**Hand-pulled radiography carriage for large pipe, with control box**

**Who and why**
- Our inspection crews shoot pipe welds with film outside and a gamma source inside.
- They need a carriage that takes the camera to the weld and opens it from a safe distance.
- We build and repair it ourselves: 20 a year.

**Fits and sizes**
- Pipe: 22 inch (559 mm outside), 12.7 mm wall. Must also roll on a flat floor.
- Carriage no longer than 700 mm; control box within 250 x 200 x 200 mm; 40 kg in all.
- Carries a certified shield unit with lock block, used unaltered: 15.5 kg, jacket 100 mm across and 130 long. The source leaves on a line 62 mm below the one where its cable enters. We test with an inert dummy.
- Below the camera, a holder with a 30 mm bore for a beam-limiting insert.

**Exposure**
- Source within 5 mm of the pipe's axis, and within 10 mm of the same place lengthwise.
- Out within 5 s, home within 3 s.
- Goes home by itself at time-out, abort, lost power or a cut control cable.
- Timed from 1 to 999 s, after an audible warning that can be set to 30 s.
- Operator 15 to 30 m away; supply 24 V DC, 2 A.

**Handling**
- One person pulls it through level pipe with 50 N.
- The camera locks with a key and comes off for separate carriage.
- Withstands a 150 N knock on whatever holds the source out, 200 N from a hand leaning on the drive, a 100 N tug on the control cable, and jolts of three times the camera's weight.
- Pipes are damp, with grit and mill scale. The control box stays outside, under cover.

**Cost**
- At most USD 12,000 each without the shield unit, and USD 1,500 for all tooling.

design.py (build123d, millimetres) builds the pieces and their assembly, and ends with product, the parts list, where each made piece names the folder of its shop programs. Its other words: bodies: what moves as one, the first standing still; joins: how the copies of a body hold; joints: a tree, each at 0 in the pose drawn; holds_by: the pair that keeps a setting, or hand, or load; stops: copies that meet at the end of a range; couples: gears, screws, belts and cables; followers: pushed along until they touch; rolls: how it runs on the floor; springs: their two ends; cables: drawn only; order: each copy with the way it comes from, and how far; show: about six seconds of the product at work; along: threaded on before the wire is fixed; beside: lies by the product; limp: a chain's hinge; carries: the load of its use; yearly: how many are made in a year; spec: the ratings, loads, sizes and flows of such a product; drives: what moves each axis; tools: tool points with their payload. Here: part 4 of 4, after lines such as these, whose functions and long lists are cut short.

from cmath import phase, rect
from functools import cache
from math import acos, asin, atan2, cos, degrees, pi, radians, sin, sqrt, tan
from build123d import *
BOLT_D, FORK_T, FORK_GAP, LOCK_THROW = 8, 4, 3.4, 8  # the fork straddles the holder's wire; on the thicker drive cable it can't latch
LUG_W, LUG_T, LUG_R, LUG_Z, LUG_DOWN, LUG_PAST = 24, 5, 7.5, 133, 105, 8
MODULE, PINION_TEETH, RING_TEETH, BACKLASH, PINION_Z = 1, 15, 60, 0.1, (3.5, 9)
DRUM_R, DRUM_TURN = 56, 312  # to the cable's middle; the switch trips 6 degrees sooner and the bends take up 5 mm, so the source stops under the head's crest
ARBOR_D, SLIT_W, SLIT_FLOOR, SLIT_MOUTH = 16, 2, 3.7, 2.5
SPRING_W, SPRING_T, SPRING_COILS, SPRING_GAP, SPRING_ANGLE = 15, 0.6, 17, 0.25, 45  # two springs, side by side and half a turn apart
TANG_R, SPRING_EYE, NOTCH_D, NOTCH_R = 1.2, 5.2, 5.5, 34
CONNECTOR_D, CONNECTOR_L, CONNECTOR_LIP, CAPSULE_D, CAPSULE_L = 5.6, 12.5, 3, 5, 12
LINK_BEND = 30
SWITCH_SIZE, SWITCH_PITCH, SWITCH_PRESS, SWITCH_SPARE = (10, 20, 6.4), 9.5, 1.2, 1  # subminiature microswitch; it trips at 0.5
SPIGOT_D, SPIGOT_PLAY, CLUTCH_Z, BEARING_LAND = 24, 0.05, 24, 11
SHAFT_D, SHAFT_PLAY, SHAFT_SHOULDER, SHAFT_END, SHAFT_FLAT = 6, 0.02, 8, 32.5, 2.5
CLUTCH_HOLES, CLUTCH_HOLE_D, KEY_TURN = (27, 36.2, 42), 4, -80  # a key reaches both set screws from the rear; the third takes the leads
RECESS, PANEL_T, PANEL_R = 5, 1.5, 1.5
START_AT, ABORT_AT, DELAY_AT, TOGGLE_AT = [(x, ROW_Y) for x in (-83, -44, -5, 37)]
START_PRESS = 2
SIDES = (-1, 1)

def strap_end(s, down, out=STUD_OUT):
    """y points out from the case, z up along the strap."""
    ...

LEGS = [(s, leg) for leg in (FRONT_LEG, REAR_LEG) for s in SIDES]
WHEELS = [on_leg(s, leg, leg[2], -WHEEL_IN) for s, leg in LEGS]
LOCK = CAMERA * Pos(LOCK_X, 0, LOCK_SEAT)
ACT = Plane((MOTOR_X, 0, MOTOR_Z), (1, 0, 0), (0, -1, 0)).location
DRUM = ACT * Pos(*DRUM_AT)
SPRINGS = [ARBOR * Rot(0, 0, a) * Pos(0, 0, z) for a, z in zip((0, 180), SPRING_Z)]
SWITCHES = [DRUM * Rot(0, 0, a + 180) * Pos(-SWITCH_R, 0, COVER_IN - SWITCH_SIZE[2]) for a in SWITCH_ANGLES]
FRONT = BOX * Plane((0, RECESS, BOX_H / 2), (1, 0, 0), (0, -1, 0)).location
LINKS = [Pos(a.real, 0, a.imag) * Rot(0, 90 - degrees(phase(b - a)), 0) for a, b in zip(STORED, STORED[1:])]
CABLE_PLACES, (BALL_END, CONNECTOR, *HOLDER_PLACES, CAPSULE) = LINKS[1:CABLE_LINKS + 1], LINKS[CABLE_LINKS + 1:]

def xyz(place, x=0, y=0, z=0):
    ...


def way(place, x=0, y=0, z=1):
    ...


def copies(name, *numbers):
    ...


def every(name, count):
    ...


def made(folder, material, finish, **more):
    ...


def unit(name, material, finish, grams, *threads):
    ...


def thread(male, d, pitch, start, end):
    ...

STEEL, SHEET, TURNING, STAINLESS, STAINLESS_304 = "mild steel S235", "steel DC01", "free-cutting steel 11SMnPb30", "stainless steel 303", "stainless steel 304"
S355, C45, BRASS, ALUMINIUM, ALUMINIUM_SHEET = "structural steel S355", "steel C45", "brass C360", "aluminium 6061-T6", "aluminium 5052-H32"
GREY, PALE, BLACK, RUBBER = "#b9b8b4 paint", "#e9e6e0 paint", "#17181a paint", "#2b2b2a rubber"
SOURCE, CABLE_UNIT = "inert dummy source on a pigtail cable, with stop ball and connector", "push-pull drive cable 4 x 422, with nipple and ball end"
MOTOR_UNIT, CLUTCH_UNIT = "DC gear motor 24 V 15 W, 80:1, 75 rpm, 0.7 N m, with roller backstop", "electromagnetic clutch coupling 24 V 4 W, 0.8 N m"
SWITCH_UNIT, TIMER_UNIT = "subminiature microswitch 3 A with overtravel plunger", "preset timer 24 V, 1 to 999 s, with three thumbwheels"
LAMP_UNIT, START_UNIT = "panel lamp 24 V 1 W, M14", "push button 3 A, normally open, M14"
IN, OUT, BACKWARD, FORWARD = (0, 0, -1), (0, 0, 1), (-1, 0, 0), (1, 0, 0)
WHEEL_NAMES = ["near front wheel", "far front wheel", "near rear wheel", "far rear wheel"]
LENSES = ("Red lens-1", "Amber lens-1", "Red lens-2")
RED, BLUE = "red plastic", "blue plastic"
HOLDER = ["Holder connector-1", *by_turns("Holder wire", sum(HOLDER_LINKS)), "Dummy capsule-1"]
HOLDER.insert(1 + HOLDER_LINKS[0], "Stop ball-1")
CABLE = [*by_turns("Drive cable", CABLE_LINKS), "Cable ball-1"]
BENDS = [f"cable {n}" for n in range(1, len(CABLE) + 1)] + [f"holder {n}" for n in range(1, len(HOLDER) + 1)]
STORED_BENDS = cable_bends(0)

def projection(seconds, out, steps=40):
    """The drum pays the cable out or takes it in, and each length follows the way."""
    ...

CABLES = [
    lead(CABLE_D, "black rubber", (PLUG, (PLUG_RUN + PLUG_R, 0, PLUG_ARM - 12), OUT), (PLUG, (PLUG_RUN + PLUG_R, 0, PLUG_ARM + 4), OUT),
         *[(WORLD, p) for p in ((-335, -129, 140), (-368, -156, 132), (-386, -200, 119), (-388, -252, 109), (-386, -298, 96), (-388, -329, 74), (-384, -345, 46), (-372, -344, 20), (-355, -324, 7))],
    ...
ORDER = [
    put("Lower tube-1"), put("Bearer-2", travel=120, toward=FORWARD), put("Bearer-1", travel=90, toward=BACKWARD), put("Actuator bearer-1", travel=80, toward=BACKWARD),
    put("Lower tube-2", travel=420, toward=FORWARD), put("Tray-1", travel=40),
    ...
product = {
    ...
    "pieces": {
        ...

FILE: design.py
        "Cable nipple": unit(CABLE_UNIT, "steel", "steel", 0.6), **{f"Drive cable {k}": unit(CABLE_UNIT, "steel", "steel", 1.1) for k in "AB"}, "Cable ball": unit(CABLE_UNIT, "steel", "steel", 0.5),
        "Anchor screw": {"bought": "ISO4762 M2x8"}, "Access screw": {"bought": "ISO10642 M5x8"},
        "Limit switch": unit(SWITCH_UNIT, "PBT", "black plastic", 2), "Switch plunger": unit(SWITCH_UNIT, "acetal", RED, 0.1), "Switch screw": {"bought": "ISO4762 M2x10"},
        "Clutch housing": made("clutch_housing", ALUMINIUM, "aluminium"), "Housing screw": {"bought": "ISO10642 M4x10"}, "Pinion": made("pinion", C45, "blackened steel"),
        "Pinion bearing inner": {"bought": "BEARING 686"}, "Pinion bearing outer": {"bought": "BEARING 686"},
        "Clutch field": unit(CLUTCH_UNIT, "steel", "zinc steel", 65),
        "Clutch rotor": unit(CLUTCH_UNIT, "steel", "steel", 45, thread(False, 3, 0.5, (0, -17, CLUTCH_HOLES[1]), (0, -SHAFT_FLAT, CLUTCH_HOLES[1]))),
        "Clutch armature": unit(CLUTCH_UNIT, "steel", "steel", 28, thread(False, 3, 0.5, (0, -8, CLUTCH_HOLES[0]), (0, -SHAFT_FLAT, CLUTCH_HOLES[0]))),
        "Set screw": {"bought": "ISO4026 M3x5"},
        "Gearmotor": unit(MOTOR_UNIT, "steel and aluminium", "#c6c5c0 paint", 480), "Motor shaft": unit(MOTOR_UNIT, "steel", "steel", 10), "Backstop": unit(MOTOR_UNIT, "steel", "steel", 3),
        "Motor screw": {"bought": "ISO4762 M4x12", "finish": "zinc steel"},
        "Junction box": made("junction_box", ALUMINIUM, "aluminium"), "Junction lid": made("junction_lid", ALUMINIUM, "aluminium"),
        "Clutch sleeve": unit("silicone sleeving 4 x 3, 14 long", "silicone", "grey rubber", 0.1), "Motor sleeve": unit("silicone sleeving 4 x 3, 8 long", "silicone", "grey rubber", 0.1),
        "Junction screw": {"bought": "ISO10642 M4x12"}, "Lid screw": {"bought": "ISO7045 M3x10"}, "Socket screw": {"bought": "ISO7045 M3x5"},

        "Socket": unit("circular flange socket, 8 poles, 7.5 A", "aluminium", "#33352f paint", 15, thread(True, 19, 1.27, 15, 5)),
        "Elbow plug": unit("circular plug, 8 poles, 7.5 A, with 90 degree backshell and cable clamp", "aluminium", "#2a2b28 paint", 55, thread(False, 19, 1.27, (6, 0, 0), (15, 0, 0))),
        "Box shell": made("box_shell", SHEET, PALE), "Box floor": made("box_floor", SHEET, PALE), "Panel rail": made("panel_rail", STEEL, PALE), "Foot": {"bought": "FOOT 20x8"},
        "Box handle": made("box_handle", STEEL, "chrome"), "Handle washer": {"bought": "ISO7089 M6"}, "Handle screw": {"bought": "ISO7045 M5x10"},
        "Front panel": made("front_panel", SHEET, BLACK), "Back panel": made("back_panel", SHEET, PALE), "Panel screw": {"bought": "ISO7045 M4x6"},
        "Preset timer": unit(TIMER_UNIT, "ABS", "#e2dfda plastic", 210), "Thumbwheel": unit(TIMER_UNIT, "ABS", "black plastic", 2), "Unit plate": unit(TIMER_UNIT, "ABS", "black plastic", 0.5),
        "Lamp holder": unit(LAMP_UNIT, "brass", "chrome", 12, thread(True, 14, 1, 0, -12)),
        "Red lens": unit(LAMP_UNIT, "PC", "#4a0d0d plastic", 1), "Amber lens": unit(LAMP_UNIT, "PC", "#a8874a plastic", 1),
        "Start switch": unit(START_UNIT, "brass", "chrome", 16, thread(True, 14, 1, 0, -12)), "Start button": unit(START_UNIT, "PA6", "#3a3a3a plastic", 1),
        "Panel nut": unit("panel nut M14 x 1", "brass", "nickel", 2, thread(False, 14, 1, 0, 3)),
        "Abort button": unit("push button 3 A, normally closed, M7", "brass", "nickel", 5, thread(True, 7, 0.75, -PANEL_T, 4)),
        "Abort nut": unit("panel nut M7 x 0.75", "brass", "nickel", 0.5, thread(False, 7, 0.75, 0, 2)),
        "Delay adjuster": unit("potentiometer 1 M with slotted spindle, M10", "brass", "nickel", 18, thread(True, 10, 0.75, -PANEL_T, 7)),
        "Adjuster nut": unit("spindle lock nut M10 x 0.75", "brass", "nickel", 3, thread(False, 10, 0.75, 0, 5)),
        "Power switch": unit("toggle switch 6 A, M12", "brass", "chrome", 20, thread(True, 12, 0.75, -PANEL_T, 8)),
        "Switch ring": unit("ring nut M12 x 0.75", "brass", "chrome", 3, thread(False, 12, 0.75, 0, 3)),
        "Gland": {"bought": "GLAND M16"}, "Gland nut": unit("gland lock nut M16 x 1.5", "brass", "nickel", 4, thread(False, 16, 1.5, 0, 4)),
        "Supply socket": {"bought": "JACK 5.5x2.1"}, "Socket nut": {"bought": "ISO4035 M8x1"},
        "Fuse holder": unit("panel fuse holder 5 x 20 with 2 A slow fuse, M12", "PBT", "black plastic", 8, thread(True, 12, 1, 0, -10)),
        "Fuse nut": unit("panel nut M12 x 1", "brass", "nickel", 2, thread(False, 12, 1, 0, 3)),
        "Sounder": unit("panel sounder 24 V 20 mA, M22", "ABS", "black plastic", 12, thread(True, 22, 1, 0, -12)),
        "Sounder nut": unit("panel nut M22 x 1", "PA6", "black plastic", 2, thread(False, 22, 1, 0, 4)),
        "Standoff": {"bought": "STANDOFF M3x8"}, "Timer board": made("timer_board", "FR4", "green"), "Board screw": {"bought": "ISO7045 M3x6"},
    },
    "bodies": {
        "frame": [],
        **{name: [f"Tyre-{n}", f"Wheel hub-{n}", *copies("Wheel bearing outer", 2 * n - 1, 2 * n)] for n, name in enumerate(WHEEL_NAMES, 1)},
        "drum": ["Drum-1", "Drum shaft-1", "Ring gear-1", "Ring screw-1", "Stop pin-1", "Home buffer-1", "Damper rotor-1", "Anchor screw-1", "Cable nipple-1"],
        **{name: [length] for name, length in zip(BENDS, CABLE + HOLDER)},
        # Rotor and motor shaft turn with the pinion only while the clutch is on; they stand when the springs close the camera
        "pinion": ["Pinion-1", *every("Pinion bearing inner", 2), "Clutch armature-1", "Clutch rotor-1", *every("Set screw", 2), "Motor shaft-1"],
        "lock bolt": ["Lock plunger-1", "Key-1"], "home plunger": ["Switch plunger-1"], "open plunger": ["Switch plunger-2"], "start button": ["Start button-1"],
    },
    # Thread locker goes on the frame bolts (12 N m), the strap's studs, port, inlet and guide tip, the set screws, the anchor and access screws, and the screws of barrel and switches.
    "joins": [
        *[[tube, bearer, "weld"] for tube in every("Lower tube", 2) for bearer in ("Bearer-1", "Bearer-2", "Actuator bearer-1")],  # TIG
        *[["Tray-1", other, "weld"] for other in ("Bearer-1", "Bearer-2", "Strap lug-1", "Strap lug-2", "Front upright-1")], ["Rear upright-1", "Actuator bearer-1", "weld"],
        *[[tube, link, "weld"] for tube in every("Upper tube", 2) for link in every("Cross link", 2)],
        *[[f"Crush sleeve-{n + 1}", f"{('Upper', 'Lower')[n // 4]} tube-{n % 2 + 1}", "weld"] for n in range(8)],
        *[[f"Strap barrel-{n}", f"Strap eye-{n}", "weld"] for n in (1, 2)],  # the curl's end, so that it can't unroll
        ["Ferrule-1", "Guide tube-1", "solder"], ["Guide pin-1", "Ferrule-1", "solder"], ["Guide head-1", "Guide tube-1", "glue"],  # silver solder; epoxy, with the tip screwed against the head
        ["Box shell-1", "Box floor-1", "weld"], *[[f"Panel rail-{n}", ("Box shell-1", "Box floor-1")[n % 2], "weld"] for n in (1, 2, 3, 4)],  # TIG stitches
        *[[f"Wheel bearing outer-{n}", f"Wheel hub-{(n + 1) // 2}", "press"] for n in range(1, 9)],
        *[[part, "Clutch housing-1", "press"] for part in every("Pinion bearing outer", 2)],
        *[[part, "Pinion-1", "glue"] for part in every("Pinion bearing inner", 2)], ["Clutch field-1", "Clutch housing-1", "glue"],  # retaining compound
        *[[part, "Gear housing-1", "press"] for part in ("Arbor bush-1", *every("Cover dowel", 2))], *[[part, "Gear cover-1", "press"] for part in ("Drum bush-1", "Cover grommet-1")],
        *[[part, "Clutch housing-1", "press"] for part in every("Blanking plug", 3)], ["Cap seal-1", "Port cap-1", "glue"],
        *[[part, "Drum-1", "press"] for part in ("Drum shaft-1", "Ring gear-1", "Stop pin-1")], ["Home buffer-1", "Stop pin-1", "press"],
        *[[f"Camera dowel-{n}", part, "press"] for n in (1, 2) for part in ("Tray-1", f"Bearer-{n}")],
        *[[f"{name} sleeve-1", "Junction box-1", "press"] for name in ("Clutch", "Motor")],
        ["Rod wiper-1", "Gear housing-1", "glue"], *[[part, "Box floor-1", "glue"] for part in every("Foot", 4)],
        *[[part, "Back panel-1", "press"] for part in every("Standoff", 4)], ["Preset timer-1", "Front panel-1", "snap"],
        *[[glass, f"Lamp holder-{n}", "press"] for n, glass in enumerate(LENSES, 1)],
        ["Keeper chain-1", "Camera case-1", "linked"], ["Keeper chain-1", "Port cap-1", "linked"],
    ],
    "joints": [
        *[{"name": name, "type": "hinge", "on": "frame", "moves": name, "at": xyz(w), "axis": way(w, z=s)} for name, w, (s, _) in zip(WHEEL_NAMES, WHEELS, LEGS)],
        {"name": "exposure", "type": "hinge", "on": "frame", "moves": "drum", "at": xyz(DRUM), "axis": [0, 1, 0], "range": [0, DRUM_TURN]},
        *[{"name": name, "type": "hinge", "on": before, "moves": name, "at": xyz(at), "axis": [0, 1, 0], "limp": True,
           "range": [round(-LINK_BEND - bend, 1), 0 if before == "drum" else round(LINK_BEND - bend, 1)]}  # the first length lies in the drum's groove
          for name, before, at, bend in zip(BENDS, ["drum", *BENDS], LINKS[1:], STORED_BENDS)],
        {"name": "pinion", "type": "hinge", "on": "frame", "moves": "pinion", "at": xyz(ACT, z=CLUTCH_Z), "axis": [0, 1, 0]},
        {"name": "lock", "type": "slide", "on": "frame", "moves": "lock bolt", "at": xyz(LOCK), "axis": IN, "range": [0, LOCK_THROW], "holds_by": ["Lock plunger-1", "Lock barrel-1"]},
        *[{"name": f"{name} switch", "type": "slide", "on": "frame", "moves": f"{name} plunger", "at": xyz(at, z=SWITCH_SIZE[2] / 2), "axis": way(at, s, 0, 0), "range": [0, SWITCH_PRESS]}
          for name, at, s in zip(("home", "open"), SWITCHES, (1, -1))],
        {"name": "start", "type": "slide", "on": "frame", "moves": "start button", "at": xyz(FRONT, *START_AT), "axis": way(FRONT, *IN), "range": [0, START_PRESS], "holds_by": "hand"},
    ],
    "stops": [{"joint": "exposure", "at": 0, "between": ["Stop ball-1", "Shield-1"]}],  # going out, the switch stops the motor; the buffer's slot ends before the capsule meets the tip
    "couples": [{"follows": "pinion", "drive": "exposure", "ratio": RING_TEETH / PINION_TEETH, "between": ["Pinion-1", "Ring gear-1"]}],
    "followers": [{"joint": "home switch", "between": ["Switch plunger-1", "Drum-1"], "toward": 1}, {"joint": "open switch", "between": ["Switch plunger-2", "Drum-1"], "toward": -1}],
    # Wound 4 turns, the two springs give 1.3 N m at home and 1.6 when open, at 730 to 890 MPa: 23 to 29 N on the cable, against 6 N of drag. With the damper they close in 1.4 s.
    # Either one alone pulls 12 N; together they pull harder than the motor can push the source (16 N at home, 26 when open).
    "springs": [{"copy": name, "from": ["drum", xyz(at, SLIT_FLOOR + 1, (SLIT_W - SPRING_T) / 2, SPRING_W / 2)], "to": ["frame", xyz(at, NOTCH_R, z=SPRING_W / 2)]}
                for name, at in zip(every("Return spring", 2), SPRINGS)],
    # 0.7 N m (the clutch slips at 0.8) through 4:1 at 95%. Springs and bushes ask 1.4 N m at the start; 6 N of drag, pushed round 5.6 rad of liner, asks 0.66 more
    # at a friction of 0.12 and 1.03 at 0.2: 2.1 to 2.4 N m in all. While the source is out the backstop holds 0.4 N m.
    "drives": [{"joint": "exposure", "by": ["Gearmotor-1", "Motor shaft-1"], "rated": 2.6, "peak": 3, "speed": 112}],
    "tools": [{"on": "Dummy capsule-1", "at": xyz(CAPSULE, z=CAPSULE_L / 2), "payload_kg": 0.01}],
    "rolls": {"along": FORWARD, "wheels": [[name, f"Tyre-{n}"] for n, name in enumerate(WHEEL_NAMES, 1)]},
    "beside": ["Box shell-1", "Box floor-1", *every("Foot", 4)],
    "cables": CABLES,
    "order": ORDER,
    "show": [{"move": {"roll": 200}, "seconds": 1}, {"move": {"start": START_PRESS}, "seconds": 0.2}, {"move": {"start": 0}, "seconds": 0.2},
             *projection(2.8, True), {"light": True, "seconds": 0.6}, *projection(1.4, False),
             {"move": {"lock": LOCK_THROW}, "seconds": 0.3}, {"move": {"roll": 0}, "seconds": 1}],
    "carries": [{"on": ["Tray-1"], "newtons": 400}],  # with the camera, three times its weight
    "spec": {"grams": 34000,
             "volts": 24, "watts": 27,
             "loads": [{"on": "Guide head-1", "newtons": 150, "way": IN}, {"on": "Gearmotor-1", "newtons": 200, "way": IN},  # a knock; a hand that leans on it
                       *[{"on": f"Strap lug-{n}", "newtons": 500, "way": way(strap_end(s, 0)), "at": xyz(strap_end(s, LUG_DOWN))} for n, s in enumerate(SIDES, 1)]]},  # the strap's pull, at 0.5 N m on its plain nuts
}
